Hi, we need a small six-axis robot arm that bolts to a workbench. The customer is a contract assembler that runs its own cells, loading fixtures and test rigs two shifts a day, and repairs them in its own workshop. Whatever wears or bends has to be cheap, and their fitter has to reach it with ordinary keys. They'd take about 120 a year.

It should handle 3 kg, centred 50 mm out from the tool face, and reach 596 mm from the waist axis to the wrist centre. Allow for 59 N at the load when it moves briskly. Every joint should do at least 180°/s, the waist should turn through 300° or more, and it should return to a point within ±0.1 mm. Tools bolt on to ISO 9409-1-31.5-4-M5. If the power drops, the arm mustn't sink onto the work. If a wrong move drives the waist, shoulder or elbow past its end, that mustn't crack an expensive part. After a two-week shutdown it should still know where it stands. No cables where they can snag, please.

The benches have four M8 threads on a 124 mm square. The base may take 350 × 180 mm of bench, cable plugs not counted, and two people must be able to lift the arm, so under 30 kg. The control cabinet already exists: 230 V single phase, good for 1250 W of rated motor power. Its two cables end in MIL-DTL-26482 size 24 plugs with threaded coupling, one with 31 power contacts and one with 61 signal contacts. It all stands indoors, dry, with some dust. I'd like the arm without the cabinet to cost us under €6,000 to build. Processes and suppliers are up to you.

## Design

**1. What each joint must hold**

The worst case is the arm stretched out level. The load then hangs 255 + 340 + 93 + 50 = 738 mm from the shoulder axis, which asks 3 × 9.81 × 0.738 = 22 N m. The links beyond the shoulder, estimated at 12.5 kg, add about 39 N m. At 59 N the load's share doubles. The waist lifts nothing, but swings an estimated 3.5 kg m². Reaching 180°/s in 0.2 s takes 3.5 × 15.7 = 55 N m.

**2. Getting leads through joints that turn**

A motor in line with each reducer is the simplest drive, but its shaft fills the centre. The leads would then loop round the outside, at the waist through 340°, and snag. So J1 to J5 (waist, shoulder, elbow, forearm roll, wrist bend) each get a motor beside a hollow-shaft strain wave unit, joined by a toothed belt. Acetal tubes line the hollow shafts of J1 to J4. The belt is on the fast side, so its stretch is divided by the reducer's ratio at the joint.

The leads help to set the unit sizes. The sheathed bundle at the shoulder is 19 mm thick, and a size 25 unit leaves a 23 mm tube. A size 20 leaves 16 mm and is rated at only 40 N m. The roll joint needs little torque, but its 11.6 mm bundle doesn't pass the 9 mm tube of a size 14. It gets a size 20, as at the elbow.

No leads pass J6, the tool's turning joint, so its motor drives the reducer directly.

**3. Torque, axis by axis**

The drive gives motor torque × belt ratio × reducer ratio × 0.65, or the reducer's own limit if that is lower.

| Axis | Needs, still / at 59 N (N m) | Has, rated / peak (N m) |
|---|---|---|
| J1 | 55, accelerating | 110 / 330 |
| J2 | 61 / 83 | 87 / 204 |
| J3 | 28 / 42 | 40 / 82 |
| J4 | 5 / 9 | 30 / 74 |
| J5 | 5 / 9 | 7.8 / 23 |
| J6, load 50 mm off axis | 1.5 / 3 | 5 / 17 |

The links must accelerate too, which at most doubles the still figures: 122 N m at J2 and 56 at J3, under their peaks. J2, J3 and J5 exceed their rating only while the arm accelerates. The motors add up to 400 + 400 + 200 + 100 + 100 + 50 = 1250 W. The fastest is J4's: 225°/s × 80 × 44/24 gives 5,500 rpm, of 6,000 allowed.

**4. A waist motor on a short base**

The waist motor is 98 mm long and the base's box is 76.5 mm high, so it can't hang inside. It stands on the box, shaft down, 137 mm behind the waist axis, with its belt under the roof. The price is a motor inside the arm's swing. With the waist over 110° from straight ahead, the controller must keep the shoulder within 90° forward.

**5. One-sided upper arm, two-sided wrist**

A forked upper arm would be stiffer, but it needs a second bearing bored in line, and it covers the side from which the elbow is assembled. I hang the arm on one side of the column, with the forearm back on the waist's centre plane. Its root is 25 mm thick. At the waist's peak torque I estimate 120 MPa at the worst notch, against a yield of 165, and 5 mm of movement at the tool. Both are still to be tested. A waist stop is harder: 5 kN at a radius of 84 mm brakes the arm with 420 N m, in proportion 153 MPa. That is too close for an estimate, so the root must be worked out at this torque, and thickened if it falls short.

The wrist does get a fork. The J5 unit sits in one cheek, and a 40 × 52 × 7 bearing on a hollow steel ring in the other. The J6 leads enter through that ring.

**6. Overruns and power cuts**

The stretched arm at 180°/s carries ½ × 3.5 × 3.14² = 17 J. J1 to J3 end on polyurethane sleeves over soft S235 pins. The pin's neck, 8 mm (7 at the elbow), is meant to bend before a casting breaks, at no more than an estimated 5 kN (3.5 at the elbow). The fitter then renews a turned pin.

J2 to J5 have spring-applied brakes. J1 turns about a vertical axis and has none; neither has J6.

Absolute encoders keep their turn count from a 2.4 Ah cell. At 0.5 mA it lasts 4,800 hours switched off. It sits on a door in the base's side wall, so it is changed with the arm bolted down.

**7. The harness is a spare part**

The waist loop twists by ±170° in 570 mm, and the roll loop by ±170° in 400 mm. No lead takes that for ever. The harness is therefore split into three runs by in-line plugs, and only the worn run is drawn out.

**Making, at 120 a year**

- Base, shoulder, upper arm, elbow and forearm: sand-cast A356, treated to T6, milled at their seats. The upper arm from solid would start as a block of about 19 kg, and die-casting tools would not pay back. Most walls are 5 mm (4.5 in base and elbow), with 1° of draft.
- Waist flange, neck, wrist body, motor plates and tension block: milled 6061-T6. Their shapes need no core. The J6 adapter is turned first.
- Connector plate, belt guard, battery door, bottom cover and elbow lid: laser-cut 5052. Floor liner: laser-cut polypropylene. Battery board: etched FR4.
- Arm and forearm covers: milled ABS. The other plastic covers, cable bridge, battery tray and socket holders: printed resin. None needs a mould.
- Cable tubes and lead sleeve: turned acetal. Buffer pins: turned S235. Input pulleys: slices of 6061 pulley bar.
- Wrist ring: turned and ground C45. Tool flange: 303 stainless, turned and milled.
- Bought: motors, reducers, belts with their motor pulleys, bearing, connectors, buffer sleeves, clips, cell and screws.

**Assembly**

1. Press dogs, dowels and diamond pins into the bare links.
2. Fit the waist unit and motor to the base; lay the belt through the open floor.
3. Bolt on the waist flange, then the shoulder, driving its six M8 down through the open drum.
4. Fit the J2 drive. Bolt on the upper arm with its J3 drive.
5. Add elbow, J4 drive and neck.
6. Build fork and wrist on the bench, then bolt them to the neck.
7. Thread the harness from the wrist down, plug first, and clip it at mid-travel.
8. Close the base, zero each axis with a 5 mm gauge pin or key, and fit the covers.

**Check against the brief**

- Load of 3 kg and 59 N: torque suffices on every axis. The bearings' tilting ratings and the structure are to be tested.
- Reach: met, 255 + √(340² + 20²) = 596 mm.
- Speed: 180 to 360°/s by calculation; to be tested under load.
- Waist travel: met, 340°, with the shoulder restricted toward the rear.
- Repeatability: to be tested.
- Tool face: met, four M5 on a 31.5 mm circle. Bench threads: met, four 9 mm holes on a 124 mm square.
- Cabinet: met, size 24 receptacles with 30 of 31 power and 38 of 61 signal contacts used, and 230 V motors that add up to the 1250 W allowed.
- Bench space: met, 316 × 154 mm over receptacles and battery door.
- Mass: estimated at 22 to 25 kg; to be weighed.
- Power cut: the shoulder's brake must hold 61 ÷ 133 = 0.46 N m at its motor, through the belt; to be tested. An off-centre tool can turn J6: missed for such tools. J6 needs a motor with a brake as well; it is longer and needs two more cores, so the wrist, J6's lead, the loads on J2 to J5 and the cabinet's brake outputs must be worked out again.
- Overrun: missed at the shoulder's rear end, otherwise to be tested, once the upper arm's root is worked out for the waist stop. Leaned fully back, the upper arm's knee is 190 mm above the bench, and the waist motor and its lead cover reach 184 mm. The stop acts 1.3° later, and its buffer gives 4 mm at a radius of 64 mm, or 3.6° more. That lowers the knee by 9 mm, onto the motor or the cover. This stop must act 10° sooner, which the model still lacks. J4 to J6 have no hard stops; the controller alone limits them.
- Position after two weeks: met by calculation, 200 days.
- Dust: the units are sealed, but J5's seat and the covers are not; to be tested.
- Snagging: missed in one place: a tool's own cable runs outside from the forearm. All other leads run inside or under covers. Between plug and sleeve the waist motor's encoder lead would lie open for 31 mm, so a printed cover on the motor plate hides both its leads, down to 1 mm above the sleeve. Leaned forward, the passing arm clears it by 20 mm or more; leaned fully back, by only about 6 mm. A question to the buyer: may the tool's cable stay outside, strapped to the forearm, with a loop past the wrist and J6's travel cut to what that loop takes? Inside, it would need a hollow J6 drive. The model still lacks both answers: the strap, loop and cut travel, and the hollow drive.
- Repair: hex keys and 8 and 12 mm spanners reach belts and harness. Tensioning a belt also takes a force gauge, and renewing leads a crimping tool and hot air; the wrist bearing needs circlip pliers. For a belt on J1 to J4, the leads through it are drawn back first. Without its belt a joint has no brake, so a wooden stand, 235 mm high and with a strap, must go in the box; it isn't drawn yet. Before a J2 or J3 belt is slackened, the fitter clamps it to the bench, lowers the arm onto it with both links level, and straps the forearm down. The tool must come off before J4's or J5's belt is slackened. The waist belt and loop are reached from below, so the arm must come off the bench. Greasing any loop means taking its covers off. Drawing a bent buffer pin from its glued seat with the fitter's own tools is to be tried. Harness life over two shifts is to be tested. The reducers wear too, and aren't cheap: their life at this duty isn't shown.
- Cost: not costed, so the €6,000 isn't shown to be kept. Sand castings, covers without moulds, one unit size for J3 and J4, and one motor plate for J4 and J5 serve it.

The model that follows still lacks J6's brake and the shoulder's earlier rear stop. I won't release it until both are in and the buyer has answered on the tool's cable, which may change the J6 drive. By then the wooden stand must be drawn, the upper arm's root and the reducers' life worked out, and all parts priced, the wearing ones singly.

design.py (build123d, millimetres) builds the pieces and their assembly, and ends with product, the parts list, where each made piece names the folder of its shop programs. Its other words: bodies: what moves as one, the first standing still; joins: how the copies of a body hold; joints: a tree, each at 0 in the pose drawn; couples: gears, screws, belts and cables; cables: drawn only; order: each copy with the way it comes from, and how far; show: about six seconds of the product at work; stands: false if it is held, hung or bolted down; mounted: what a wall, door or bench holds; yearly: how many are made in a year; spec: the ratings, loads, sizes and flows of such a product; drives: what moves each axis; tools: tool points with their payload. Part 1 of 5:

FILE: design.py
"""R6 six-axis industrial arm: 3 kg payload, 596 mm to the wrist centre.

The base lies along its own x, with z up. Every other link is drawn in side view (x, y), with z toward the
side that carries the upper arm. J1 to J5 are each a servo motor, a toothed belt and a hollow strain wave unit;
the J6 motor turns its unit directly.
"""
import math
from bisect import bisect
from collections import defaultdict, namedtuple
from functools import cache
from itertools import accumulate

from build123d import *


# ---------------------------------------------------------------- axes and pose
J2_HEIGHT = 265
UPPER_ARM = 255  # J2 to J3
J4_OFFSET = 20  # J3 to the forearm's axis
FOREARM = 340  # J3 to J5, along the forearm
FLANGE_FACE = 93  # J5 to the tool face
PAYLOAD, LOAD_OFFSET = 3, 50  # kg, and its centre beyond the tool face
BASE_TURN, ARM_ANGLE, FOREARM_ANGLE, WRIST_ANGLE = -58, 146, 26, -23

# ---------------------------------------------------------------- shop sizes
WALL, LIGHT_WALL, DRAFT, STOCK, CAST_FILLET = 5, 4.5, 1, 2, 3  # sand castings; the base and the elbow have the light wall
LEAD_IN, FIT, PRESS = 0.5, 0.02, 0.02  # chamfer at seats; play of a pilot, off the shaft; grip of a pressed pin or ring
SHEET, THIN_SHEET = 3.04, 1.52
SHELL, COVER_BOSS, CAP_GRIP = 3, 10, 6  # plastic covers
Thread = namedtuple("Thread", "pitch core clear head sink")
METRIC = {3: Thread(0.5, 2.5, 3.4, 5.5, 6.5), 4: Thread(0.7, 3.3, 4.5, 7, 8), 5: Thread(0.8, 4.2, 5.5, 8.5, 10),
          6: Thread(1, 5, 6.6, 10, 11), 8: Thread(1.25, 6.8, 9, 13, 15),
          10: Thread(0.75, 9.2, 11, 16, 18), 16: Thread(1.5, 14.5, 17.5, 24, 26)}  # the last two are fine threads
HEX_KEY = {3: 2.5, 4: 3, 5: 4, 6: 5, 8: 6}
BUTTON = {3: (5.7, 1.65, 2), 4: (7.6, 2.2, 2.5), 5: (9.5, 2.75, 3)}  # ISO 7380: head across, head high, key

# ---------------------------------------------------------------- bought drives
# Closed hat-type strain wave units. From the seat, z runs toward the output face. Behind the seat, the pilot is the cover that holds
# the rear one of the input shaft's two ball bearings
Gear = namedtuple("Gear", "size od ring pcd n m out_d face out_pcd out_n out_m spigot dowel pilot pilot_l bore hub in_pcd in_m end")
GEAR_32 = Gear(32, 142, 19, 132, 12, 5, 115, 28, 100, 12, 5, 80, 5, 90, 19, 36, 54, 45, 4, 25)
GEAR_25 = Gear(25, 110, 17, 102, 12, 4, 90, 23, 77, 16, 4, 60, 4, 72, 16, 29, 42, 35.5, 3, 22)
GEAR_20 = Gear(20, 95, 14, 84, 12, 3, 75, 20, 62, 16, 3, 48, 3, 60, 16, 21, 34, 27.5, 3, 22)
GEAR_14 = Gear(14, 70, 9, 64, 8, 3, 54, 21, 44, 8, 3, 32, 3, 44, 9, 14, 27, 20.5, 3, 15)
SPIGOT_H, TUBE_RIM, TUBE_RIM_T, TUBE_PAST = 2.5, 9, 2.5, 2  # output spigot; the cable tube's rim, wider than the bore by TUBE_RIM; its end beyond the pulley
# AC servo motors. The mounting face is z = 0 and the shaft points to +z; the sockets are on the +x side.
Motor = namedtuple("Motor", "frame length pilot pilot_h pcd m shaft shaft_l key flange cap crown")
MOTOR_400 = Motor(60, 98, 50, 3, 70, 5, 14, 30, 5, 7, 22, 4)
MOTOR_400_BRAKE = MOTOR_400._replace(length=114)
MOTOR_200_BRAKE = MOTOR_400._replace(length=97)
MOTOR_100_BRAKE = Motor(40, 95, 30, 2.5, 46, 4, 8, 25, 3, 5, 15, 2)
MOTOR_50 = MOTOR_100_BRAKE._replace(length=53.5, shaft_l=18)
Plug = namedtuple("Plug", "long wide high lead screws", defaults=[()])  # lead: height of the cable's exit
PLUGS = {60: (Plug(26, 28, 13.5, 10.5, ((-7, -9), (7, -9))), Plug(16, 30, 18, 16, ((4, -9), (4, 9)))),
         40: (Plug(16, 14, 8, 4.5), Plug(12, 14, 12.5, 10.3))}  # power, encoder
PLUG_SCREW_D, CAP_SCREW_D, CAP_SCREWS = 4.5, 3.8, ((-26, 13), (26, -13))  # heads on the plugs and the encoder cap of the 60 mm motors
J6_PLUG = Plug(16, 14, 8, 2.5)  # on the motor's rear face, for both leads
SOCKET_W, SOCKET_L, SOCKET_H, SOCKET_KEY = 10, 8, 2, 2.5
# HTD belts and their motor pulleys
Tooth = namedtuple("Tooth", "pitch width land back outline groove depth tip_r face flange hub_l")
HTD_5M = Tooth(5, 15, 0.572, 1.168, ((0.58, 1.942), (1.069, 1.608), (1.436, 0.969), (1.8, 0)), 3.4, 2.16, 0.5, 17, 1.5, 8)
HTD_3M = Tooth(3, 9, 0.381, 0.799, ((0.354, 1.148), (0.653, 0.944), (0.877, 0.553), (1.1, 0)), 2, 1.25, 0.3, 10.3, 1.2, 7.5)
Drive = namedtuple("Drive", "gear motor tooth small large belt hub rim ratio")  # teeth of both pulleys and the belt
J1 = Drive(GEAR_32, MOTOR_400, HTD_5M, 30, 40, 90, 33, 51, 100)
J2 = Drive(GEAR_25, MOTOR_400_BRAKE, HTD_5M, 24, 32, 53, 28, 42, 100)
J3 = Drive(GEAR_20, MOTOR_200_BRAKE, HTD_3M, 32, 44, 120, 26, 34, 100)
J4 = Drive(GEAR_20, MOTOR_100_BRAKE, HTD_3M, 24, 44, 60, 18, 26, 80)
J5 = Drive(GEAR_14, MOTOR_100_BRAKE, HTD_3M, 24, 36, 100, 18, 26, 80)
J6_RATIO = 50
PULLEY_RECESS, PULLEY_WEB, PULLEY_SPARE = 4, 5, 3  # input pulleys: pilot depth, web, face over the belt's width
SLOT_TRAVEL = 3  # belt tension, half of it to each side
# J1, J2 and J3 are stopped 1 to 5 degrees beyond both ends of their range; the controller alone limits J4, J5 and J6. A hardened ISO 8734 dog,
# or J2's rib, strikes a buffer from BUFFER_STRUCK above its seat. A buffer is a polyurethane sleeve on a soft steel pin. In an overrun the pin bends
# at its neck, so that the castings get 5 kN at most (J3: 3.5), and the buffer takes 17 J in 4 mm, 32 J in 7 (J3: 12 in 4).
# A bent pin is renewed
STOP_PIN_D, DOG_L, DOG_DEPTH, DOG_LEAD = 10, 32, 24, 2
BUFFER_D, BUFFER_H, BUFFER_GRIP, BUFFER_STRUCK = 16, 16, 0.3, 10
BufferPin = namedtuple("BufferPin", "seat neck")  # how deep it sits, and the diameter that bends
BUFFER_PIN, ELBOW_BUFFER_PIN = BufferPin(27, 8), BufferPin(18, 7)
PIN_NECK_L, PIN_FLANK_R, PIN_PLAY = 6, 3, 0.05  # the play takes a removable retaining compound
# Each axis is zeroed with a gauge pin or key of ZERO_D across its joint: J1 at 150 degrees from straight ahead, J2 20 degrees back from upright,
# J3 with 75 degrees between the links, J4 with the hood up, J5 90 degrees down, J6 with its two keyways in line
ZERO_D = 5
DOWELS = {3: (8, 4.5), 5: (12, 5), 8: (20, 10)}  # length, and how deep it is pressed
# A link that a spigot or a round dowel centres is clocked by a diamond pin. The two lands of its head stand square to the line between the centres,
# so that their distance may be 0.06 off. Its thicker shank is pressed flush into a blind hole, where the mating face traps it
Diamond = namedtuple("Diamond", "shank_d shank_l head_l")
DIAMONDS = {3: Diamond(4, 4, 3), 4: Diamond(5, 5, 4), 5: Diamond(6, 4, 5), 8: Diamond(10, 7, 8)}  # by the hole that the head enters
DIAMOND_FLOOR, DIAMOND_LEAD = 0.2, 0.6  # room under the shank, and the length of its lead-in
DIAMOND_PLAY, DIAMOND_LAND, DIAMOND_FLANK = 0.03, 0.25, 30  # off the head; a land's width, in diameters; the flats' angle
O_RING, O_GROOVE_W, O_GROOVE_H, O_RING_OVER = 1.5, 2.1, 1.2, 8  # in each unit's seat, its bore wider than the pilot by O_RING_OVER
POWER_LEADS = {"J1": 6, "J2": 6, "J3": 6, "J4": 5, "J5": 5, "J6": 4.5}
SIGNAL_LEAD, EARTH_LEAD, CELL_LEAD = 4, 2.8, 1.4
# In-line plugs, slim enough for the cable tubes. Their sockets snap into the windows of a holder, in two rows
LINE_W, LINE_H, LINE_L, LINE_NOSE, LINE_WALL, LINE_KEY = 10, 8, 16, 7, 1, 2
LINE_EAR, LINE_BARB, LINE_RIB, LINE_PLAY, LINE_PITCH = 0.6, 0.5, 1, 0.15, (15, 11)
RACK_AT, RACK_T, RACK_FOOT = 9, 2, 3  # from the socket's mouth to the holder; the holder's wall and foot
Clip = namedtuple("Clip", "d wide band m hole reach")  # nylon P-clips; reach: from the screw to the middle of the cable
BIG_CLIP, ARM_CLIP, FORE_CLIP = Clip(20, 12, 1.4, 5, 5.3, 18), Clip(15, 12, 1.4, 5, 5.3, 15.5), Clip(9, 10, 1.2, 4, 4.4, 12)
CLIP_GAP = 0.2  # between its legs
# Under each clip the leads are degreased and bound tight with silicone tape, 0.3 to 0.6 over the clip's bore, so that it squeezes them
Wrap, TAPE = namedtuple("Wrap", "clip layers wide high", defaults=[0]), 0.5  # the packed leads are round, unless they have a height
WRAPS = {"Waist wrap": Wrap(BIG_CLIP, 3, 17.5), "Elbow wrap": Wrap(ARM_CLIP, 2, 13.3), "Forearm wrap": Wrap(ARM_CLIP, 4, 11.6),
         "Wrist wrap": Wrap(FORE_CLIP, 1, POWER_LEADS["J6"] + SIGNAL_LEAD, POWER_LEADS["J6"])}


def polar(r, angle):
    return r * math.cos(math.radians(angle)), r * math.sin(math.radians(angle))


def ring(pcd, n, start=0):
    return [polar(pcd / 2, start + 360 * k / n) for k in range(n)]


def shifted(points, dx, dy=0):
    return [(x + dx, y + dy) for x, y in points]


def turned(points, angle):
    c, s = polar(1, angle)
    return [(c * x - s * y, s * x + c * y) for x, y in points]


def both_sides(*points):
    return [(x, side * y) for x, y in points for side in (1, -1)]


def pitch_radius(tooth, teeth):
    return teeth * tooth.pitch / (2 * math.pi)


@cache
def centres(drive):
    """Distance from the reducer to the motor at which the belt is taut."""
    big, small, c = pitch_radius(drive.tooth, drive.large), pitch_radius(drive.tooth, drive.small), 100
    for _ in range(20):
        a = math.asin((big - small) / c)
        c = (drive.belt * drive.tooth.pitch - big * (math.pi + 2 * a) - small * (math.pi - 2 * a)) / (2 * math.cos(a))
    return c


def clip_rise(clip):
    """From a P-clip's seat to the middle of its cable."""
    return clip.band + clip.d / 2


def flange_bolts(gear):
    return ring(gear.pcd, gear.n, 180 / gear.n)


def output_bolts(gear):
    return ring(gear.out_pcd, gear.out_n, 180 / gear.out_n)


def output_dowel(gear):
    return [(gear.out_pcd / 2, 0)]


# ---------------------------------------------------------------- base
BASE_W, BASE_FRONT, BASE_END, FOOT_H, BASE_CORNER = 148, -76, 220, 15, 12
PEDESTAL_R, PEDESTAL_H, J1_SEAT, SEAT_R = 73.4, 79, 89, 71.8
SEAT_RING, SEAT_RELIEF_R = 8, 59  # the seat is thin inside its bolt circle
CHEEK_END, THROAT_W, BOX_START, BOX_H, MOTOR_PAD = 47, 96, 82, 76.5, 78
RAMP = ((174, 88), (205, 100))
TABLE_BOLTS = both_sides((-62, 62), (62, 62))
TABLE_BOLT_L, WASHER_D, WASHER_T = 25, 16, 1.6
TABLE_TOP = TABLE_BOLT_L - WASHER_T - FOOT_H  # the bolts go this deep into the table, and end on z = 0
TABLE_DOWELS = both_sides((-69, 46))
FLOOR_H, FLOOR_RECESS, END_WALL, END_WEB, END_WEB_W = 9, 3.5, 13, 6, 96  # the end wall is thick only behind its screws
HATCH = ((-48, 130, 80), (92, 200, 112))  # from, to, width of the two parts of the floor opening
HATCH_LAP = 11
LINER_T, LINER_GAP, LINER_END = 1, 1.5, 75  # on the floor of pedestal and throat
HATCH_SCREWS = both_sides((-30, 45.5), (28, 45.5), (116, 61.5), (174, 61.5))
J1_PLATE_SLOTS, PLATE_T = both_sides((-25, 47), (25, 47)), 8
GUARD_POSTS, GUARD_Z = both_sides((98, 40), (182, 40)), 46
SLEEVE_X, SLEEVE_SEAT, SLEEVE_D, SLEEVE_BORE, SLEEVE_H = 180, 86, 21, 11, 47
SLEEVE_M, SLEEVE_SPIGOT, SLEEVE_RELIEF, SLEEVE_ROOT, SLEEVE_BOSS = 16, 19, 3, 14, 17  # it screws through the roof, and lines the hole
SLEEVE_SPOT = SLEEVE_D + 4  # its seat, sunk into the ramp
# The lead cover, from the J1 motor's axis: its room (back, to each side), its legs (start, half width, height), its feet and screws
LEAD_COVER_ROOM, LEAD_COVER_LEG, LEAD_COVER_FOOT, LEAD_COVER_SCREWS = (49.5, 16.5), (18, 34, 70), 41.5, both_sides((24, 37.5))
GLAND_D, GLAND_H, GLAND_GRIP = 15, 8, 1  # a rubber insert in the sleeve's mouth seals and holds the J1 leads
J1_STOP_R, J1_STOP_ANGLE, J1_STOP_Z, J1_STOP_D = 84, -20, 99, 22
J1_STOP_LONG, J1_STOP_WEB = 14, 87  # behind the motor the post runs on, and is tied to the pedestal
J1_ZERO_R, J1_ZERO_BASE, J1_ZERO_WAIST, ZERO_BOSS, ZERO_DEPTH = 77, 20, -10, 12, 8
PANEL_W, PANEL_H, PANEL_Z = 124, 66, 37
PANEL_SCREWS = both_sides((-27, 55.5), (27, 55.5))  # up, across, from the plate's middle
RECEPTACLE_Y, RECEPTACLE_HOLES, RECEPTACLE_FLANGE, RECEPTACLE_BORE = 32.5, 34.9, 42.9, 38.5  # MIL-DTL-26482 shell 24
BLANK_PLUG_UP, BLANK_PLUG_HOLE = 20, 12
DOOR_AT, DOOR_SEAT, DOOR_WINDOW, DOOR_SIZE = (145, 41.5), 71.5, (77, 54), (96, 62)  # for the cell, in the far wall
DOOR_SCREWS, DOOR_RIB, DOOR_GAP, DOOR_TAB = both_sides((-43, 20), (43, 20)), 12, 0.7, (30, 8)
TRAY_FLANGE, TRAY_DEPTH, TRAY_WALL, TRAY_PLAY, TRAY_BEVEL = 4, 23, 1.5, 0.3, 11  # shuts the cell off from the drive and the 230 V
TRAY_SCREWS, TRAY_SCREW_SUNK, TRAY_SLOT = [(-43, 0), (43, 0)], 2, (8, 21)  # the slot passes the board's plug, and no finger
BOARD_SIZE, BOARD_T, BOARD_AT = (64, 30), 1.6, (0, -9.2)  # on the door
BOARD_HOLES, BOARD_IN, BOARD_OUT = both_sides((-28, 11), (28, 11)), (-26, 0), (21, 0)  # and its two plugs
STANDOFF_D, STANDOFF_H = 4.2, 10  # self-clinching, M3
HOLDER_AT, HOLDER_HOLES = (0, 15.7), [(-15, 0), (15, 0)]  # on the door
HOLDER_SIZE, HOLDER_FLOOR, CELL_D, CELL_L, CELL_VOLTS = (57, 17, 14), 4, 14.5, 50.5, 3.6
GUARD_CLIP, EARTH_POST = (88, 0), (193, -3)
BASE_RACK_X, BASE_RACK_COLUMNS, BASE_RACK_SCREWS = 150, 6, both_sides((9, 30))  # under the guard
TAG_D, TAG_T, TAG_NECK, TAG_BARREL, TAG_SLEEVE, TAG_SLEEVE_L, LOCK_WASHER_T = 8, 0.75, 7, 3.3, 4.3, 10, 1.2  # ring terminal M4
RECEPTACLE_T, RECEPTACLE_THREAD, RECEPTACLE_NOSE, RECEPTACLE_TAIL = 3, 38.1, 14, 12
PLUG_RING, PLUG_RING_L, PLUG_NECK, PLUG_CONE_END, PLUG_BOOT_END = 42, 17, 26, 50, 66  # from the receptacle's flange

# ---------------------------------------------------------------- waist flange and shoulder
WAIST_D, WAIST_T, WAIST_BORE = 120, 14, 38
WAIST_TOP = J1_SEAT + GEAR_32.face + WAIST_T
FOOT_BOLTS, FOOT_DOWELS, FOOT_BORE = both_sides((-29.5, 18), (0, 26.5), (29.5, 18)), [(-29, 0), (29, 0)], 36
FOOT_SEAT, FOOT_SPOT = 11, 15.5  # the six M8 at 16 kN each hold 460 N m by friction
EAR_BOSS = 19  # round the stop dog
JACK_SCREW = (-50, 0)  # blanks the thread by which the flange is forced off its spigot
FOOT_Y = WAIST_TOP - J2_HEIGHT
COLUMN_REAR, COLUMN_FRONT, COLUMN_NEAR, COLUMN_EDGE, COLUMN_FLOOR = -44, 68, 58, 26, 10
COLUMN_FAR, FAR_WALL, FOOT_T = -43, 6, 12
BULGE, BULGE_R, COLUMN_TOP = -26, 50, (45, 24)
DRUM_R, J2_SEAT, DRUM_LEDGE, DRUM_RING = 57, 66, 18, 36
DRUM_CORNER = 12  # where the ledge of the open top runs into the ring that carries J2
COLUMN_PARTING = COLUMN_NEAR - COLUMN_EDGE
DRUM_SCREW = (-19, 51.5, 59.5)  # on top of the drum; it fills a blind thread for the clip of a user's hose
J2_STOP_R, J2_STOP_ANGLES, J2_STOP_BOSS = 64, (231, 336), 20
J2_ZERO_R, J2_ZERO_ANGLE = 58, 350
J2_LUG_ANGLES, J2_LUG_END = (14.5, 42.5), J2_SEAT + BUFFER_STRUCK  # a rib behind the upper arm's root; each flank meets one buffer
BELT_COVER_SEAT, BELT_COVER_WEB, BELT_COVER_GRIP = 34, 6, 14
BELT_COVER_SEAM = ((80, -63), (40, -32), (0, -32), (-22, -50), (-30, -60), (-55, -60))
BELT_COVER_SCREWS = [(57, -58), (-33, -115)]
J2_MOTOR_FACE, J2_PLATE_SLOTS = 17, both_sides((-44, 38.5), (38, 20))
J2_CLIP_POST, J2_CLIP_POST_H, J2_CLIP_STUD = (-37, 29), 10, 8  # on the motor plate
SHOULDER_COVER_SCREWS = [(-51, 0), (51, 0), (44, -55), (44, -95), (-24, -116), (24, -116)]
DOME_W, DOME_TOP, DOME_BOTTOM, DOME_END = 76, 38, -100, -102

# ---------------------------------------------------------------- upper arm
HUB_R, HEAD_R, SHANK_LOW, SHANK_HIGH = 51, 56, 37, 42  # the shanks by their half widths
LOW_ANGLE, HIGH_ANGLE, KNEE_R = 19.5, -13, 50
HUB_BACK, ARM_FACE, ARM_BACK = J2_SEAT + GEAR_25.face, 114, 64
HUB_CLEAR, HUB_FACE_R, HUB_BORE, HUB_BOLT_SUNK = 75, 56.5, 27, 7
ZERO_FORK_ANGLE, ZERO_FORK_T, ZERO_SLOT = 240, 10, (3, 20, ZERO_D, 2.45)
ARM_COVER_START, ARM_COVER_H, COVER_EDGE, COVER_SCREW_IN, COVER_GRIP = 70, 18, 10, 6, 8
CHIN_EASE = 10  # the belly's corner toward the elbow's collar is so much rounder, for the stroke of the fold's stop
# z, from J2, from J3, inset, ease
BELLY = ((ARM_BACK + 4, 78, 66, 1, 0), (56, 78, 78, 1.3, 0), (46, 79, 83, 3.3, CHIN_EASE), (-34, 80.5, 84.5, 4.7, CHIN_EASE))
BELLY_EASE = 23  # its corner toward the column is so much rounder, for the stroke of the forward stop
J3_SEAT, J3_WALL, J3_MOTOR_FACE, J3_BRACKET_END, J3_PLATE_SLOTS = 66, 10, 71, 54, both_sides((-40, 24), (40, 24))
J3_STOP_R, J3_STOP_ANGLE, J3_DOG_R, J3_DOG_ANGLES, J3_DOG_BOSS = 57, -6.5, 54, (86, 318), 18  # the buffer on the arm, its dogs on the elbow
J3_DOG_EXIT, J3_DOG_EXIT_L = 12, 8  # cored behind the upper dog, so that its drill comes out clear of the cap screw's boss
J3_ZERO_R, J3_ZERO_ARM, J3_ZERO_ELBOW = 54, 28, 300
HEAD_FLOOR, HEAD_FLOOR_END = 82, 73  # a thick floor takes the twist from the head to the belly
HUB_CAP_D, HUB_CAP_H, HUB_CAP_SUNK, HUB_CAP_SCREWS = 54, 9, 3, ring(46, 4, 45)
BRIDGE_START, BRIDGE_W, BRIDGE_SCREWS = 44, 34, [(60, 13), *both_sides((49, 13))]
TUNNEL_W, TUNNEL_H, HUB_RUN, HUB_BEND = 19.05, 6.5, 110.5, 20  # the leads' way over the hub: its width, its height above the face, its middle and its bend
# One sheath is shrunk onto these leads, from inside the cable tube to inside the arm. It lies in a round bed, where the bridge clamps it
HUB_BUNDLE, SHEATH_WALL, SHEATH_START, SHEATH_END, SHEATH_SQUEEZE, SHEATH_TWIST = 15.5, 1.75, 87, 82, 0.7, -135
ARM_CLIP_POST, ARM_CLIP_SEAT = (62, -29), 108  # on the high shank
ARM_RACK_X, ARM_RACK_Z, ARM_RACK_COLUMNS, ARM_RACK_SCREWS = 118, 116, 4, both_sides((-6, 35.5))  # on the high shank


def on_low_shank(*points):
    """Points given along and across the shank that leaves J2."""
    return turned(points, LOW_ANGLE)


def on_high_shank(*points):
    """Points given along and across the shank that leaves J3, along it toward the knee."""
    return shifted(turned(points, 180 + HIGH_ANGLE), UPPER_ARM)


ARM_SCREWS = (on_low_shank(*both_sides((79, SHANK_LOW - COVER_SCREW_IN)))
              + on_high_shank((COVER_SCREW_IN - HEAD_R, 0), *both_sides((46, SHANK_HIGH - COVER_SCREW_IN)), (131, COVER_SCREW_IN - SHANK_HIGH)))
HUB_TURN = LOW_ANGLE - 180 / GEAR_25.out_n  # the leads cross the bolt circle in place of the first screw
HUB_BOLTS = turned(output_bolts(GEAR_25), HUB_TURN)[1:]

# ---------------------------------------------------------------- elbow, from the forearm's axis above J3
# x, bottom, top, half width, fullness
ELBOW_ROWS = ((-70, -54, -10, 27, 3.4), (-68, -62, 1, 34, 3.4), (-64, -68, 13, 39, 3.5), (-58, -73, 25, 43, 3.6), (-44, -77, 40, 45, 3.6),
              (-28, -77, 49, 45, 3.5), (-10, -77, 53, 45, 3.4), (22, -77, 53, 45, 3.4), (42, -73, 53, 45, 3.2), (55, -64, 53, 45, 2.9), (65, -54, 52, 45, 2.5))
ELBOW_SIDE, ELBOW_PAD_R, ELBOW_INSIDE = J3_SEAT - GEAR_20.face, 40, 36
COLLAR_R, COLLAR_START, COLLAR_END, J4_SEAT, J4_WALL = 56.5, 58, 82, 75, 12
ELBOW_BOSSES, ELBOW_BOSS_TOP = (0, 29), 58.5
CAP_TOP_SEAM, CAP_LOW_SEAM, CAP_STEP, SEAM_GAP = -10, -46, 24, 0.5
CAP_TOP_SCREWS, CAP_LOW_SCREWS = both_sides((41, 21)), both_sides((-66.5, 17))
LID_D, LID_OPENING, LID_SCREWS = 86, 70, ring(78, 4, 45)
J4_MOTOR_FACE, J4_MOTOR_ANGLE, J4_BOSS_RIBS = 34, 188, both_sides((-27, 33))  # the ribs back the bosses that the pilot's bore cuts into
J4_ZERO_FLOOR, J4_ZERO_START = 54, 64  # the keyways in the collar and in the neck's lug
ELBOW_CLIP_POST, ELBOW_CLIP_TILT = (-24, 17, 31), 15
SMALL_PLATE_T, SMALL_PLATE_SLOTS, SMALL_PLATE_NOTCH = 6, both_sides((-28, 27), (-10, 27)), -24

# ---------------------------------------------------------------- neck and forearm
NECK_START, NECK_END, NECK_D = J4_SEAT + GEAR_20.face, 162, 86
NECK_FLAT = ((98, 43), (140, 27))  # where the flats begin and level off
NECK_FLANGE, NECK_FLANGE_T, NECK_FLOOR, NECK_POCKET, NECK_BORE = (84, 86), 7, 10, (70, 43), 26
NECK_BOLTS = both_sides((-30, 35), (30, 35))
NECK_DOWELS = both_sides((0, 35))
NECK_OUTPUT_BOLTS = [(y, z) for y, z in output_bolts(GEAR_20) if abs(z) < NECK_POCKET[1] / 2]
LUG_TOP, LUG_W, LUG_L, NECK_LUG_L = 59, 14, 12, 4
FORE_R, FORE_CORNER = 49, 14
FORE_COVER_H = 25
FORE_SIDE, FORK_GAP, FORK_START, CHEEK, REAR_WALL, FORK_CORE = 52, 35, 268, 41, 7, 44
FORE_SCREWS = [*both_sides((NECK_END + COVER_SCREW_IN, 32), (295, FORE_R - COVER_SCREW_IN)), (FOREARM + FORE_R - COVER_SCREW_IN, 0)]
J5_MOTOR_X, J5_MOTOR_FACE, J5_BOSS = FOREARM - centres(J5), 48, 9
J5_PLATE_SCREWS = shifted(SMALL_PLATE_SLOTS, J5_MOTOR_X)
TENSION_X, TENSION_SCREWS = 200, both_sides((0, 8))
BEARING_BORE, BEARING_OD, BEARING_W, BEARING_Z = 40, 52, 7, -38  # its outer ring slides in a plain H7 bore, so the reducer alone locates the wrist
J5_ZERO_R, J5_ZERO_ANGLE = 38, -90
FORE_CLIP_POST, ENTRY_CLIP_POST = (278, -40), (176, ARM_CLIP.reach)
HOOD_OUTLINE, HOOD_W = ((177, 0), (177, 13), (217, 33), (224, 33), (236, 7), (236, 0)), 44
TOP_PAD = (243, 257, 52)  # ahead of the hood: from, to, top
HOOD_SEAT, HOOD_SCREWS = 51, both_sides((182, 16), (231, 16))
HOOD_SLOT, USER_SOCKET_X, USER_SOCKET_M, USER_SOCKET_TAIL = (14, 23), 210, 10, 12  # the slot lets out an angled M8 plug

# ---------------------------------------------------------------- wrist, from J5
WRIST_R, WRIST_NECK, WRIST_END = 34, 35, 50.5
WRIST_SIDE = CHEEK + GEAR_14.ring - GEAR_14.face
WRIST_SHIFT = 4.5  # its diamond pin is off the reducer on the way into the fork, with 1.5 to spare at each side
WRIST_POCKET, WRIST_POCKET_END, WRIST_GRIP, WRIST_BORE = 44, -21, 5, 24  # the screws' heads pass the motor by 1; through WRIST_BORE both pilots are bored in line
RING_SCREWS, RING_PILOT, RING_BORE, RING_WEB = ring(28, 4), 20, 17, 5
RING_JOURNAL, RING_COLLAR_R, RING_ROOM_R, RING_PILOT_L = BEARING_BORE + 0.01, 22, 17, 3  # k5
GROMMET_GRIP, GROMMET_PITCH, GROMMET_OFF = 1.4, 5.5, -4  # holds the J6 leads in the ring's bore, behind the motor
CIRCLIP_GROOVE, CIRCLIP_T, CIRCLIP_SLOT = 37.5, 1.75, 1.85  # DIN 471, shaft 40
RING_SHOULDER = -BEARING_Z - WRIST_SIDE
RING_GROOVE = RING_SHOULDER + BEARING_W
RING_END = RING_GROOVE + CIRCLIP_T + 3.75
TOOL_D, ADAPTER_T, J6_END, J6_FACE, J6_PILOT, J6_PILOT_L, J6_OUT_D = 67, 10, 81, 83, 38, 4, 40
J6_SEAT, J6_BOLTS = WRIST_END + ADAPTER_T, ring(59, 8)
J6_LENGTH, J6_CUP, J6_CAM_D = J6_END - J6_SEAT, 11, 30
ADAPTER_BOLTS, ADAPTER_DOWELS = [polar(29.5, a) for a in (30, 150, 210, 330)], ring(55, 2, 67.5)
FLANGE_D, FLANGE_SKIRT, FLANGE_BOLTS = 46, 1.5, ring(13.6, 6)
J6_SEAL, J6_SEAL_Z = 35.5, -1.9  # O-rings close the open unit's grease room: on its pilot, and on the motor's face
J6_BORE, J6_BORE_SEAL, J6_BORE_CORD = 6.5, 7, 1  # and under the tool flange
J6_ZERO_ANGLE, J6_ZERO_DEPTH = 292.5, 1.5  # keyways in the adapter and the flange
ISO_RIM, ISO_RIM_H, ISO_RECESS, ISO_RECESS_H, ISO_PCD = 40, 6, 20, 7, 31.5  # ISO 9409-1-31.5-4-M5; 4 of the recess stay free above the screws
FLANGE_PIN_D, FLANGE_PIN = 4, [(-ISO_PCD / 2, 0)]  # clocks the flange on the J6 output


# ================================================================ features
X, Y, Z = Vector(1, 0, 0), Vector(0, 1, 0), Vector(0, 0, 1)
UP = (Align.CENTER, Align.CENTER, Align.MIN)
SLOPE = math.tan(math.radians(DRAFT))


def at_z(z, points):
    return [(x, y, z) for x, y in points]


def at_y(y, points):
    return [(x, y, z) for x, z in points]


def at_x(x, points):
    return [(x, y, z) for y, z in points]


@cache
def round_body(*profile):
    """A solid turned about z from points (radius, z)."""
    with BuildPart() as solid:
        with BuildSketch(Plane.XZ):
            with BuildLine():
                Polyline(*profile, close=True)
            make_face()
        revolve(axis=Axis.Z)
    return solid.part


def stamp(points, way, profile, mode=Mode.SUBTRACT):
    """A round feature at each point; its profile (radius, depth) runs along way."""
    with Locations(*[Location(Plane(point, z_dir=way)) for point in points]):
        add(round_body((0, profile[0][1]), *profile, (0, profile[-1][1])), mode=mode)


def drilled(points, way, d, depth):
    stamp(points, way, ((d / 2, 0), (d / 2, depth)))


def seat(points, way, d, depth):
    """A bore for a pilot or a bearing, with its lead-in."""
    stamp(points, way, ((d / 2 + LEAD_IN, 0), (d / 2, LEAD_IN), (d / 2, depth)))


def tapped(points, way, m, depth):
    """A blind thread; the core hole runs three pitches further."""
    core, past = METRIC[m].core / 2, depth + 3 * METRIC[m].pitch
    stamp(points, way, ((m / 2, 0), (m / 2, depth), (core, depth), (core, past)))


def counterbored(points, way, m, sunk, depth):
    wide, clear = METRIC[m].sink / 2, METRIC[m].clear / 2
    stamp(points, way, ((wide, 0), (wide, sunk), (clear, sunk), (clear, depth)))


def boss(points, way, d, length, mode=Mode.ADD):
    """A cast boss, d across at its top face, that widens along way."""
    stamp(points, way, ((d / 2, 0), (d / 2 + 1.5 * SLOPE * length, length)), mode)


def screw_heads(points, way, d):
    """The sunk heads of a bought unit's own screws."""
    for p in points:
        with Locations(Location(Plane(p, z_dir=way))):
            add(round_body((d / 2, 0), (d / 2 + 0.5, 0), (d / 2 + 0.5, 1.5), (d / 2, 1.5)), mode=Mode.SUBTRACT)
        prism(hexagon(0.45 * d), 0, 1.2, mode=Mode.SUBTRACT, plane=Plane(p, z_dir=way))


def prism(sketch, start, end, draft=0, mode=Mode.ADD, plane=Plane.XY):
    """Extrudes a sketch between two heights over a plane; with draft it narrows toward the end."""
    for face in sketch.faces():
        face = face if face.normal_at().Z * (end - start) > 0 else -face
        extrude(plane.offset(start) * face, amount=abs(end - start), taper=draft, mode=mode)


def cored(sketch, mouth, floor, draft=0):
    """The room of a cast pocket, with a fillet round its floor."""
    with BuildPart() as room:
        prism(sketch, mouth, floor, draft)
        fillet(room.faces().sort_by(Axis.Z)[0 if floor < mouth else -1].edges(), CAST_FILLET)
    return room.part


def niche(point, way, out, width, depth):
    """A round-ended recess that runs along way and is open toward out."""
    with BuildSketch() as slot:
        with Locations((10, 0)):
            SlotCenterToCenter(20, width)
    prism(slot.sketch, 0, depth, mode=Mode.SUBTRACT, plane=Plane(point, x_dir=out, z_dir=way))


def corners(builder, convex=None):
    """The vertices at which an outline has a kink: all, or only the convex or the concave ones."""
    sketch, found = builder.sketch_local, []
    for vertex in sketch.vertices():
        point = Vector(vertex)
        ways = [e % 0 if (e @ 0 - point).length < 1e-4 else -(e % 1) for e in sketch.edges() if min((e @ t - point).length for t in (0, 1)) < 1e-4]
        if len(ways) == 2 and (middle := ways[0] + ways[1]).length > 0.02:
            if convex in (None, any(face.is_inside(point + middle.normalized() * 0.05) for face in sketch.faces())):
                found.append(vertex)
    return found


def outline(*points):
    """A face from points (x, y) or (x, y, corner radius)."""
    with BuildSketch() as sketch:
        with BuildLine():
            Polyline(*[p[:2] for p in points], close=True)
        make_face()
        for x, y, r in (p for p in points if len(p) > 2):
            fillet(sketch.vertices().sort_by_distance((x, y, 0))[0], r)
    return sketch.sketch


def oblong(x0, x1, y0, y1, r=0):
    return outline(*[(x, y, r) if r else (x, y) for x, y in ((x0, y0), (x1, y0), (x1, y1), (x0, y1))])


def mirrored(*points):
    """An outline that is symmetric about x, from the points of its lower half."""
    return outline(*points, *[(x, -y, *r) for x, y, *r in points[::-1]])


def disc(r, centre=(0, 0)):
    with BuildSketch() as sketch:
        with Locations(centre):
            Circle(r)
    return sketch.sketch


def hexagon(flats):
    with BuildSketch() as sketch:
        RegularPolygon(flats / 2, 6, major_radius=False)
    return sketch.sketch


def with_bosses(room, points, r, blend):
    """The outline of a pocket, less the bosses that stand in its wall."""
    with BuildSketch() as sketch:
        add(room)
        with Locations(*points):
            Circle(r, mode=Mode.SUBTRACT)
        offset(amount=-blend)
        offset(amount=blend)
    return sketch.sketch


# ---------------------------------------------------------------- lofted skins
def section(x, y0, y1, half, n, slope):
    """The outline across x: y0 to y1 high and 2 x half wide, as full as n says, with draft from z = 0."""
    y, reach, edges = (y0 + y1) / 2, (y1 - y0) / 2, []
    for high in (half, -half):
        lean = min(slope * half, 0.6 * reach)
        turns = [k * math.pi / 400 for k in range(401)]
        rise = [abs(math.sin(t)) ** (2 / n) if 0 < k < 400 else 0 for k, t in enumerate(turns)]
        fine = [Vector(x, y + (reach - lean * r) * math.copysign(abs(math.cos(t)) ** (2 / n), math.cos(t)), high * r) for t, r in zip(turns, rise)]
        run = [0, *accumulate((b - a).length for a, b in zip(fine, fine[1:]))]
        spots = [(bisect(run, s := run[-1] * k / 12) - 1, s) for k in range(1, 12)]
        points = [fine[0], *(fine[i] + (fine[i + 1] - fine[i]) * ((s - run[i]) / (run[i + 1] - run[i])) for i, s in spots), fine[-1]]
        ways = [Vector(0, -lean, way * high).normalized() * (run[-1] / 12) for way in (1, -1)]
        edges.append(Edge.make_spline(points, ways, parameters=list(range(13)), scale=False))
    return Wire(edges)


def even(rows, count=20):
    """Rows at even steps, on curves that pass through the given ones without overshoot."""
    steps = [math.hypot(b[0] - a[0], max(abs(v - u) for u, v in zip(a[1:4], b[1:4]))) for a, b in zip(rows, rows[1:])]
    rates = [[(v - u) / h for u, v in zip(a, b)] for a, b, h in zip(rows, rows[1:], steps)]
    slopes = [rates[0], *([2 * p * q / (p + q) if p * q > 0 else 0 for p, q in zip(a, b)] for a, b in zip(rates, rates[1:])), rates[-1]]
    out = []
    for i in range(count):
        s, k = i * sum(steps) / (count - 1), 0
        while k < len(steps) - 1 and s > steps[k]:
            s, k = s - steps[k], k + 1
        t, h = s / steps[k], steps[k]
        out.append([(1 + 2 * t) * (1 - t) ** 2 * a + t * (1 - t) ** 2 * h * p + t * t * (3 - 2 * t) * b + t * t * (t - 1) * h * q
                    for a, b, p, q in zip(rows[k], rows[k + 1], slopes[k], slopes[k + 1])])
    return out


def hollowed(rows, wall):
    """The rows of the room that a wall leaves in a lofted body."""
    def inside(x, k, way):
        return way * min(way * row[k] - math.sqrt(max(wall ** 2 - (row[0] - x) ** 2, 0)) for row in fine if abs(row[0] - x) < wall + 1e-6)

    fine, start = even(rows, 200), rows[0][0] + wall
    return [(x, inside(x, 1, -1), inside(x, 2, 1), inside(x, 3, 1), n) for x, *_, n in [(start, rows[0][4]), *(row for row in rows if row[0] > start + 0.5)]]


@cache
def lofted(rows, wall=0):
    """A smooth body along x through rows (x, y0, y1, half width, fullness); with wall, the room in it."""
    return Solid.make_loft([section(*row, 1.5 * SLOPE) for row in even(hollowed(rows, wall) if wall else rows)])

# ================================================================ base
def hatch_outline(grow=0):
    with BuildSketch() as sketch:
        for start, end, width in HATCH:
            add(oblong(start - grow, end + grow, -width / 2 - grow, width / 2 + grow))
        fillet(corners(sketch, True), 10)
        fillet(corners(sketch), 5)
    return sketch.sketch


CAST_END = BASE_END + STOCK + RAMP[1][1] * SLOPE


def base_plan(inset):
    """Pedestal, throat and box from above, at the top of the foot."""
    half = BASE_W / 2 - FOOT_H * SLOPE - inset
    with BuildSketch() as sketch:
        Circle(PEDESTAL_R - inset)
        add(mirrored((0, inset - PEDESTAL_R), (CHEEK_END - inset, inset - PEDESTAL_R + 3, 15 - inset), (CHEEK_END - inset, inset - THROAT_W / 2),
                     (BOX_START + inset, inset - THROAT_W / 2), (BOX_START + inset, -half), (CAST_END - FOOT_H * SLOPE - inset, -half, BASE_CORNER - inset)))
        fillet([v for v in corners(sketch) if v.X > CHEEK_END / 2], 3)
    return sketch.sketch


def base_roof(drop=0):
    """The side view of all that stands under the roof."""
    (x0, z0), (x1, z1) = RAMP
    return outline((-100, -10), (BASE_END + 30, -10), (BASE_END + 30, z1 - drop), (x1, z1 - drop, 20), (x0 + drop + 0.5, z0 - drop, 2),
                   (x0 + drop, BOX_H - drop), (-100, BOX_H - drop))


def motor_pad():
    return oblong(centres(J1) - 34, centres(J1) + 31, -56, 56, 5)


def stop_post(grow=0):
    with BuildSketch() as sketch:
        with Locations((J1_STOP_R, J1_STOP_LONG / 2)):
            SlotCenterToCenter(J1_STOP_LONG, J1_STOP_D + 2 * grow, rotation=90)
    return Rot(0, 0, J1_STOP_ANGLE) * sketch.sketch


@cache
def base_skin(stock=0):
    half = BASE_W / 2 + stock * SLOPE
    with BuildPart() as walls:
        prism(base_plan(0), FOOT_H, RAMP[1][1] + 1, DRAFT)
        prism(mirrored((BASE_FRONT, -half, 4), (CAST_END + stock * SLOPE, -half, BASE_CORNER + FOOT_H * SLOPE)), -stock, FOOT_H, DRAFT)
        prism(base_roof(), -BASE_W, BASE_W, mode=Mode.INTERSECT, plane=Plane.XZ)
        if not stock:
            split(bisect_by=Plane.YZ.offset(BASE_END), keep=Keep.BOTTOM)
    with BuildPart() as skin:
        add(walls.part)
        top_r = PEDESTAL_R - (BOX_H - FOOT_H) * SLOPE
        stamp([(0, 0, 0)], Z, ((top_r, BOX_H), (top_r - 0.1, PEDESTAL_H), (SEAT_R, PEDESTAL_H + 0.5), (SEAT_R - 0.3, J1_SEAT + stock)), Mode.ADD)
        prism(motor_pad(), BOX_H, MOTOR_PAD + stock, 5)
        prism(stop_post(0.6), BOX_H, J1_STOP_Z + stock, 1.5 * DRAFT)
        prism(Rot(0, 0, J1_STOP_ANGLE) * oblong(SEAT_R - 6, J1_STOP_R, -J1_STOP_D / 2, J1_STOP_LONG + J1_STOP_D / 2), BOX_H, J1_STOP_WEB, 3 * DRAFT)
        boss(at_z(J1_SEAT + stock, [polar(r, J1_ZERO_BASE) for r in (J1_ZERO_R, SEAT_R)]), -Z, ZERO_BOSS, J1_SEAT + stock - BOX_H)
        boss([(SLEEVE_X, 0, SLEEVE_SEAT + stock)], -Z, SLEEVE_D, SLEEVE_SEAT + stock - BOX_H)
    return skin.part


@cache
def base_room(stock=0):
    with BuildPart() as room:
        prism(base_plan(LIGHT_WALL), FLOOR_H, RAMP[1][1], DRAFT)
        prism(base_roof(LIGHT_WALL), -BASE_W, BASE_W, mode=Mode.INTERSECT, plane=Plane.XZ)
        split(bisect_by=Plane.YZ.offset(BASE_END - END_WEB), keep=Keep.BOTTOM)
        for side in (1, -1):
            prism(oblong(BASE_END - END_WALL, BASE_END, side * END_WEB_W / 2, side * BASE_W), 0, RAMP[1][1], mode=Mode.SUBTRACT)
        roof = room.faces().filter_by(Axis.Z).sort_by(Axis.Z)[1]
        fillet([e for e in roof.edges() if e.center().X < RAMP[0][0]], CAST_FILLET)
        boss(at_z(64, shifted(J1_PLATE_SLOTS, centres(J1))), Z, 14, 20, Mode.SUBTRACT)
        boss(at_z(GUARD_Z - stock, [*GUARD_POSTS, EARTH_POST]), Z, 11, 50, Mode.SUBTRACT)
        boss([(SLEEVE_X, 0, SLEEVE_SEAT - SLEEVE_BOSS)], Z, 25, 30, Mode.SUBTRACT)
        boss([(SLEEVE_X, 0, SLEEVE_SEAT - LIGHT_WALL)], Z, SLEEVE_SPOT + 2 * LIGHT_WALL, 18, Mode.SUBTRACT)  # a full wall round the sunk seat
        drilled([(DOOR_AT[0] + x, DOOR_SEAT - 3, FLOOR_H) for x, _ in DOOR_SCREWS[::2]], Z, DOOR_RIB, BOX_H)
        prism(hatch_outline(), -stock - 1, FLOOR_H + 1)
        add(cored(disc(SEAT_RELIEF_R), BOX_H - 2 * WALL, J1_SEAT - SEAT_RING, 3 * DRAFT))
        prism(disc(GEAR_32.pilot / 2 - 2), FLOOR_H + 1, J1_SEAT + stock + 1)
    return room.part


def panel_points(points):
    return at_x(BASE_END, [(across, PANEL_Z + up) for up, across in points])


def panel_window():
    return outline((-55, 16, 7), (55, 16, 7), (55, 58, 7), (11, 58), (11, 66, 6.5), (-11, 66, 6.5), (-11, 58), (-55, 58, 7))


def door_outline(size, grow=0):
    return oblong(-size[0] / 2 - grow, size[0] / 2 + grow, -size[1] / 2 - grow, size[1] / 2 + grow, 6 + grow)


DOOR_PLANE = Plane((DOOR_AT[0], DOOR_SEAT, DOOR_AT[1]), x_dir=X, z_dir=-Y)


def door_screws():
    return at_y(DOOR_SEAT, shifted(DOOR_SCREWS + TRAY_SCREWS, *DOOR_AT))


def make_base():
    with BuildPart() as base:
        add(base_skin())
        add(base_room(), mode=Mode.SUBTRACT)
        seat([(0, 0, J1_SEAT)], -Z, GEAR_32.pilot, SEAT_RING)
        tapped(at_z(J1_SEAT, flange_bolts(GEAR_32)), -Z, GEAR_32.m, 12)
        prism(oblong(centres(J1) - 31, centres(J1) + 28, -28, 28, 27.5), MOTOR_PAD, 70, mode=Mode.SUBTRACT)  # the motor pulley's way
        tapped(at_z(MOTOR_PAD, shifted(J1_PLATE_SLOTS, centres(J1))), -Z, 5, 9)
        drilled([(*polar(J1_STOP_R, J1_STOP_ANGLE), J1_STOP_Z)], -Z, STOP_PIN_D, J1_STOP_Z - BOX_H + LIGHT_WALL)
        drilled([(*polar(J1_ZERO_R, J1_ZERO_BASE), J1_SEAT)], -Z, ZERO_D, ZERO_DEPTH)
        drilled([(SLEEVE_X, 0, SLEEVE_SEAT)], Z, SLEEVE_SPOT, 20)
        drilled([(SLEEVE_X, 0, SLEEVE_SEAT)], -Z, SLEEVE_M, SLEEVE_SPIGOT + 1)
        drilled(at_z(0, TABLE_BOLTS), Z, METRIC[8].clear, FOOT_H)
        drilled(at_z(0, TABLE_DOWELS), Z, 6, FOOT_H)
        prism(hatch_outline(HATCH_LAP), 0, FLOOR_RECESS, mode=Mode.SUBTRACT)
        drilled(at_z(FLOOR_RECESS, HATCH_SCREWS), Z, 3, FLOOR_H - FLOOR_RECESS)
        tapped(at_z(GUARD_Z, [*GUARD_POSTS, EARTH_POST]), Z, 4, 8)
        prism(door_outline(DOOR_SIZE, DOOR_GAP), 0, -WALL, mode=Mode.SUBTRACT, plane=DOOR_PLANE)
        prism(door_outline(DOOR_WINDOW), 0, DOOR_RIB, mode=Mode.SUBTRACT, plane=DOOR_PLANE)
        tapped(door_screws(), -Y, 3, 6)
        prism(panel_window(), BASE_END, BASE_END - END_WALL, mode=Mode.SUBTRACT, plane=Plane.YZ)
        tapped(panel_points(PANEL_SCREWS), -X, 4, 8)
    return base.part


def make_bottom_cover():
    with BuildPart() as cover:
        prism(hatch_outline(HATCH_LAP - 0.7), 0, THIN_SHEET)
        drilled(at_z(0, HATCH_SCREWS), Z, METRIC[3].clear, THIN_SHEET)
    return cover.part


def make_floor_liner():
    """The waist loop slides on it, clear of the cast floor, the hatch's step and the cover's screws."""
    with BuildPart() as liner:
        with BuildSketch() as plan:
            add(base_plan(LIGHT_WALL + LINER_GAP))
            split(bisect_by=Plane.YZ.offset(LINER_END), keep=Keep.BOTTOM)
            fillet(plan.vertices().group_by(Axis.X)[-1], 5)
        extrude(amount=LINER_T)
    return liner.part

def receptacle_screws():
    half = RECEPTACLE_HOLES / 2
    return [(side * RECEPTACLE_Y + x, y) for side in (-1, 1) for x, y in both_sides((-half, half), (half, half))]


def make_connector_plate():
    with BuildPart() as plate:
        prism(oblong(-PANEL_W / 2, PANEL_W / 2, -PANEL_H / 2, PANEL_H / 2, 4), 0, SHEET)
        drilled([(side * RECEPTACLE_Y, 0, 0) for side in (-1, 1)], Z, RECEPTACLE_BORE, SHEET)
        drilled(at_z(0, receptacle_screws()), Z, 3, SHEET)
        drilled([(0, BLANK_PLUG_UP, 0)], Z, BLANK_PLUG_HOLE, SHEET)
        drilled([(across, up, 0) for up, across in PANEL_SCREWS], Z, METRIC[4].clear, SHEET)
    return plate.part


def make_battery_door():
    """Carries the cell and its board; its outside lies on z = 0, and its tab stands clear of the wall."""
    wide, high = DOOR_TAB
    with BuildPart() as door:
        with BuildSketch() as plan:
            add(door_outline(DOOR_SIZE))
            add(oblong(-wide / 2, wide / 2, 0, DOOR_SIZE[1] / 2 + high))
            fillet(corners(plan), 3)
        extrude(amount=SHEET)
        drilled(at_z(0, DOOR_SCREWS), Z, METRIC[3].clear, SHEET)
        drilled(at_z(0, shifted(BOARD_HOLES, *BOARD_AT)), Z, STANDOFF_D, SHEET)
        drilled(at_z(0, shifted(HOLDER_HOLES, *HOLDER_AT)), Z, 3, SHEET)
    return door.part


def make_battery_tray():
    """Lies on the door's seat, z = 0, and reaches into the base."""
    def body(inset, start):
        top, floor = DOOR_WINDOW[1] / 2 - inset, TRAY_DEPTH + TRAY_PLAY - inset
        with BuildPart() as part:
            prism(door_outline(DOOR_WINDOW, -inset), start, floor)
            split(bisect_by=Plane((0, top, floor - TRAY_BEVEL + 0.6 * inset), z_dir=(0, 1, 1)), keep=Keep.BOTTOM)  # clears the motor plate's bosses
        return part.part

    with BuildPart() as tray:
        prism(door_outline(DOOR_SIZE), 0, -TRAY_FLANGE)
        add(body(TRAY_PLAY, 0))
        add(body(TRAY_PLAY + TRAY_WALL, -TRAY_FLANGE), mode=Mode.SUBTRACT)
        with BuildSketch():
            with Locations(*shifted([BOARD_OUT], *BOARD_AT)):
                RectangleRounded(*TRAY_SLOT, 1)
        extrude(amount=TRAY_DEPTH, mode=Mode.SUBTRACT)
        drilled(at_z(0, DOOR_SCREWS), -Z, METRIC[3].clear, TRAY_FLANGE)
        counterbored(at_z(-TRAY_FLANGE, TRAY_SCREWS), Z, 3, TRAY_SCREW_SUNK, TRAY_FLANGE)
    return tray.part


def guard_clip_screw():
    return GUARD_CLIP[0], GUARD_CLIP[1] + BIG_CLIP.reach


def make_belt_guard():
    """Keeps the leads off the waist belt."""
    with BuildPart() as guard:
        prism(mirrored((36, -33, 5), (92, -33, 3), (92, -47, 5), (188, -47, 5), (188, -28, 4), (168, -28, 5)), 0, SHEET)
        drilled(at_z(0, GUARD_POSTS), Z, METRIC[4].clear, SHEET)
        drilled(at_z(0, [guard_clip_screw()]), Z, METRIC[BIG_CLIP.m].clear, SHEET)
        drilled(at_z(0, shifted(BASE_RACK_SCREWS, BASE_RACK_X)), Z, 3, SHEET)
    return guard.part


def rack_windows(columns):
    """Points (y, z): column by column, first the upper window."""
    across, up = LINE_PITCH
    return [((k - (columns - 1) / 2) * across, row * up / 2) for k in range(columns) for row in (1, -1)]


def rack_size(columns):
    """Half its width and half its height."""
    return columns * LINE_PITCH[0] / 2 + 2, LINE_PITCH[1] + 1


def rack_wall(columns):
    """The wall of a socket holder stands from x = 0 to RACK_T; the plugs come from -x."""
    half, high = rack_size(columns)
    with BuildPart() as wall:
        with BuildSketch(Plane.YZ):
            Rectangle(2 * half, 2 * high)
            with Locations(*rack_windows(columns)):
                Rectangle(LINE_W + 4 * LINE_EAR + 2 * LINE_PLAY, LINE_H + 2 * LINE_PLAY, mode=Mode.SUBTRACT)
        extrude(amount=RACK_T)
    return wall.part


def make_base_socket_holder():
    half, high = rack_size(BASE_RACK_COLUMNS)
    with BuildPart() as holder:
        add(rack_wall(BASE_RACK_COLUMNS))
        prism(oblong(0, BASE_RACK_SCREWS[0][0] + 5, -half, half), high, high + RACK_FOOT)
        drilled(at_z(high, BASE_RACK_SCREWS), Z, METRIC[3].clear, RACK_FOOT)
    return holder.part


def make_arm_socket_holder():
    (x, y), half, seat_z = ARM_RACK_SCREWS[0], rack_size(ARM_RACK_COLUMNS)[0], ARM_FACE - ARM_RACK_Z
    with BuildPart() as holder:
        add(rack_wall(ARM_RACK_COLUMNS))
        for side in (1, -1):
            prism(oblong(x - 4, RACK_T, side * (half - 1.5), side * (y + 3)), seat_z, seat_z + RACK_FOOT)
        drilled(at_z(seat_z, ARM_RACK_SCREWS), Z, METRIC[3].clear, RACK_FOOT)
    return holder.part


def make_battery_board():
    with BuildPart() as board:
        prism(oblong(-BOARD_SIZE[0] / 2, BOARD_SIZE[0] / 2, -BOARD_SIZE[1] / 2, BOARD_SIZE[1] / 2), 0, BOARD_T)
        drilled(at_z(0, BOARD_HOLES), Z, 3.2, BOARD_T)
    return board.part


def make_lead_sleeve():
    bore, thread, root, r, end = SLEEVE_BORE / 2, SLEEVE_M / 2, SLEEVE_ROOT / 2, SLEEVE_D / 2, -SLEEVE_SPIGOT
    with BuildPart() as sleeve:
        add(round_body((bore, end), (root, end), (thread, end + thread - root), (thread, -SLEEVE_RELIEF), (root, -SLEEVE_RELIEF), (root, 0), (r, 0),
                       (r, SLEEVE_H - 1), (r - 1, SLEEVE_H), (bore, SLEEVE_H)))
        seat([(0, 0, SLEEVE_H)], -Z, GLAND_D, GLAND_H)
    return sleeve.part


def make_lead_cover():
    """Over the J1 motor's plugs and leads, down to their sleeve; z = 0 lies on the motor plate, and the motor's axis is z."""
    (deep, half), (front, wide, high), back = LEAD_COVER_ROOM, LEAD_COVER_LEG, MOTOR_400.frame / 2 + 0.5
    start, top = SLEEVE_SEAT + SLEEVE_H + 1 - MOTOR_PAD - PLATE_T, MOTOR_400.length
    leg = ((front, wide), (back + SHELL, wide), (back + SHELL, half), (back, half), (back, wide - SHELL), (front, wide - SHELL))
    with BuildPart() as cover:
        prism(mirrored((back, -half - SHELL), (deep + SHELL, -half - SHELL, 5)), start, top)
        chamfer(cover.faces().sort_by(Axis.Z)[-1].edges(), 1)
        for side in (1, -1):
            prism(outline(*[(x, side * y) for x, y in leg]), 0, high)
            prism(oblong(front, back + SHELL, side * (wide - SHELL), side * LEAD_COVER_FOOT), 0, SHELL)
        prism(mirrored((back, -half), (deep, -half, 2)), start, top - SHELL, mode=Mode.SUBTRACT)
        drilled(at_z(0, LEAD_COVER_SCREWS), Z, METRIC[3].clear, SHELL)
    return cover.part


# ================================================================ pieces that the joints share
def motor_plate(shape, thickness, motor, slots, m):
    """The motor's face lies on z = 0; the slots run along the belt."""
    with BuildPart() as plate:
        prism(shape, 0, thickness)
        seat([(0, 0, 0)], Z, motor.pilot + (2 if motor is MOTOR_400 else 0), thickness)
        drilled(at_z(0, ring(motor.pcd, 4, 45)), Z, motor.m, thickness)
        with BuildSketch():
            with Locations(*slots):
                SlotCenterToCenter(SLOT_TRAVEL, METRIC[m].clear)
        extrude(amount=thickness, mode=Mode.SUBTRACT)
    return plate.part


def make_j1_motor_plate():
    with BuildPart() as plate:
        add(motor_plate(oblong(-34, MOTOR_400.frame / 2, -55, 55, 3), PLATE_T, MOTOR_400, J1_PLATE_SLOTS, 5))
        drilled(at_z(0, LEAD_COVER_SCREWS), Z, 3, PLATE_T)
    return plate.part


def make_j2_motor_plate():
    shape = mirrored((-32, -20, 7), (-51, -20, 3), (-51, -44, 5), (-39, -44, 3), (-27, -32, 7), (45, -32, 8))
    with BuildPart() as plate:
        add(motor_plate(shape, PLATE_T, MOTOR_400_BRAKE, J2_PLATE_SLOTS, 4))
        drilled(at_z(0, [J2_CLIP_POST]), Z, BIG_CLIP.m, PLATE_T)
    return plate.part


def make_j3_motor_plate():
    return motor_plate(mirrored((-47, -30, 4), (47, -30, 9), (47, -16, 2), (32, -16, 7)), PLATE_T, MOTOR_200_BRAKE, J3_PLATE_SLOTS, 4)


def make_small_motor_plate():
    """For J4 and J5; the thread in its notch takes the tension screw."""
    with BuildPart() as plate:
        shape = mirrored((SMALL_PLATE_NOTCH, -15, 7), (-34, -15, 2), (-34, -31, 3), (-3, -31, 3), (8, -21, 7), (21, -21, 3))
        add(motor_plate(shape, SMALL_PLATE_T, MOTOR_100_BRAKE, SMALL_PLATE_SLOTS, 3))
        drilled([(SMALL_PLATE_NOTCH, 0, SMALL_PLATE_T / 2)], X, 3, -SMALL_PLATE_NOTCH)
    return plate.part


def pulley_size(drive):
    """Radius over the teeth, and width."""
    return pitch_radius(drive.tooth, drive.large) - drive.tooth.land, drive.tooth.width + PULLEY_SPARE


@cache
def pulley_outline(tooth, teeth):
    """ISO 13050 H5M or H3M: round grooves that open out through the tip radii."""
    tip = pitch_radius(tooth, teeth) - tooth.land
    with BuildSketch() as sketch:
        Circle(tip)
        with PolarLocations(tip - tooth.depth + tooth.groove / 2, teeth):
            Circle(tooth.groove / 2, mode=Mode.SUBTRACT)
        fillet([v for v in sketch.vertices() if Vector(v).length > tip - 0.01], tooth.tip_r)
    return sketch.sketch


def input_pulley(drive):
    """A slice of pulley bar; the reducer's hollow shaft ends on z = 0."""
    gear, width = drive.gear, pulley_size(drive)[1]
    with BuildPart() as pulley:
        prism(pulley_outline(drive.tooth, drive.large), -PULLEY_RECESS, width - PULLEY_RECESS)
        seat([(0, 0, -PULLEY_RECESS)], Z, gear.hub, PULLEY_RECESS)
        drilled([(0, 0, PULLEY_WEB)], Z, gear.hub, width)
        drilled([(0, 0, 0)], Z, gear.bore, PULLEY_WEB)
        drilled(at_z(0, ring(gear.in_pcd, 6)), Z, METRIC[gear.in_m].clear, PULLEY_WEB)
    return pulley.part


def make_j1_pulley():
    return input_pulley(J1)


def make_j2_pulley():
    return input_pulley(J2)


def make_elbow_pulley():
    return input_pulley(J3)


def make_j5_pulley():
    return input_pulley(J5)


def tube_bore(gear):
    return gear.bore - (5 if gear.bore < 25 else 6)


def tube_length(drive):
    return SPIGOT_H + drive.gear.face + drive.gear.end + pulley_size(drive)[1] - PULLEY_RECESS + TUBE_PAST
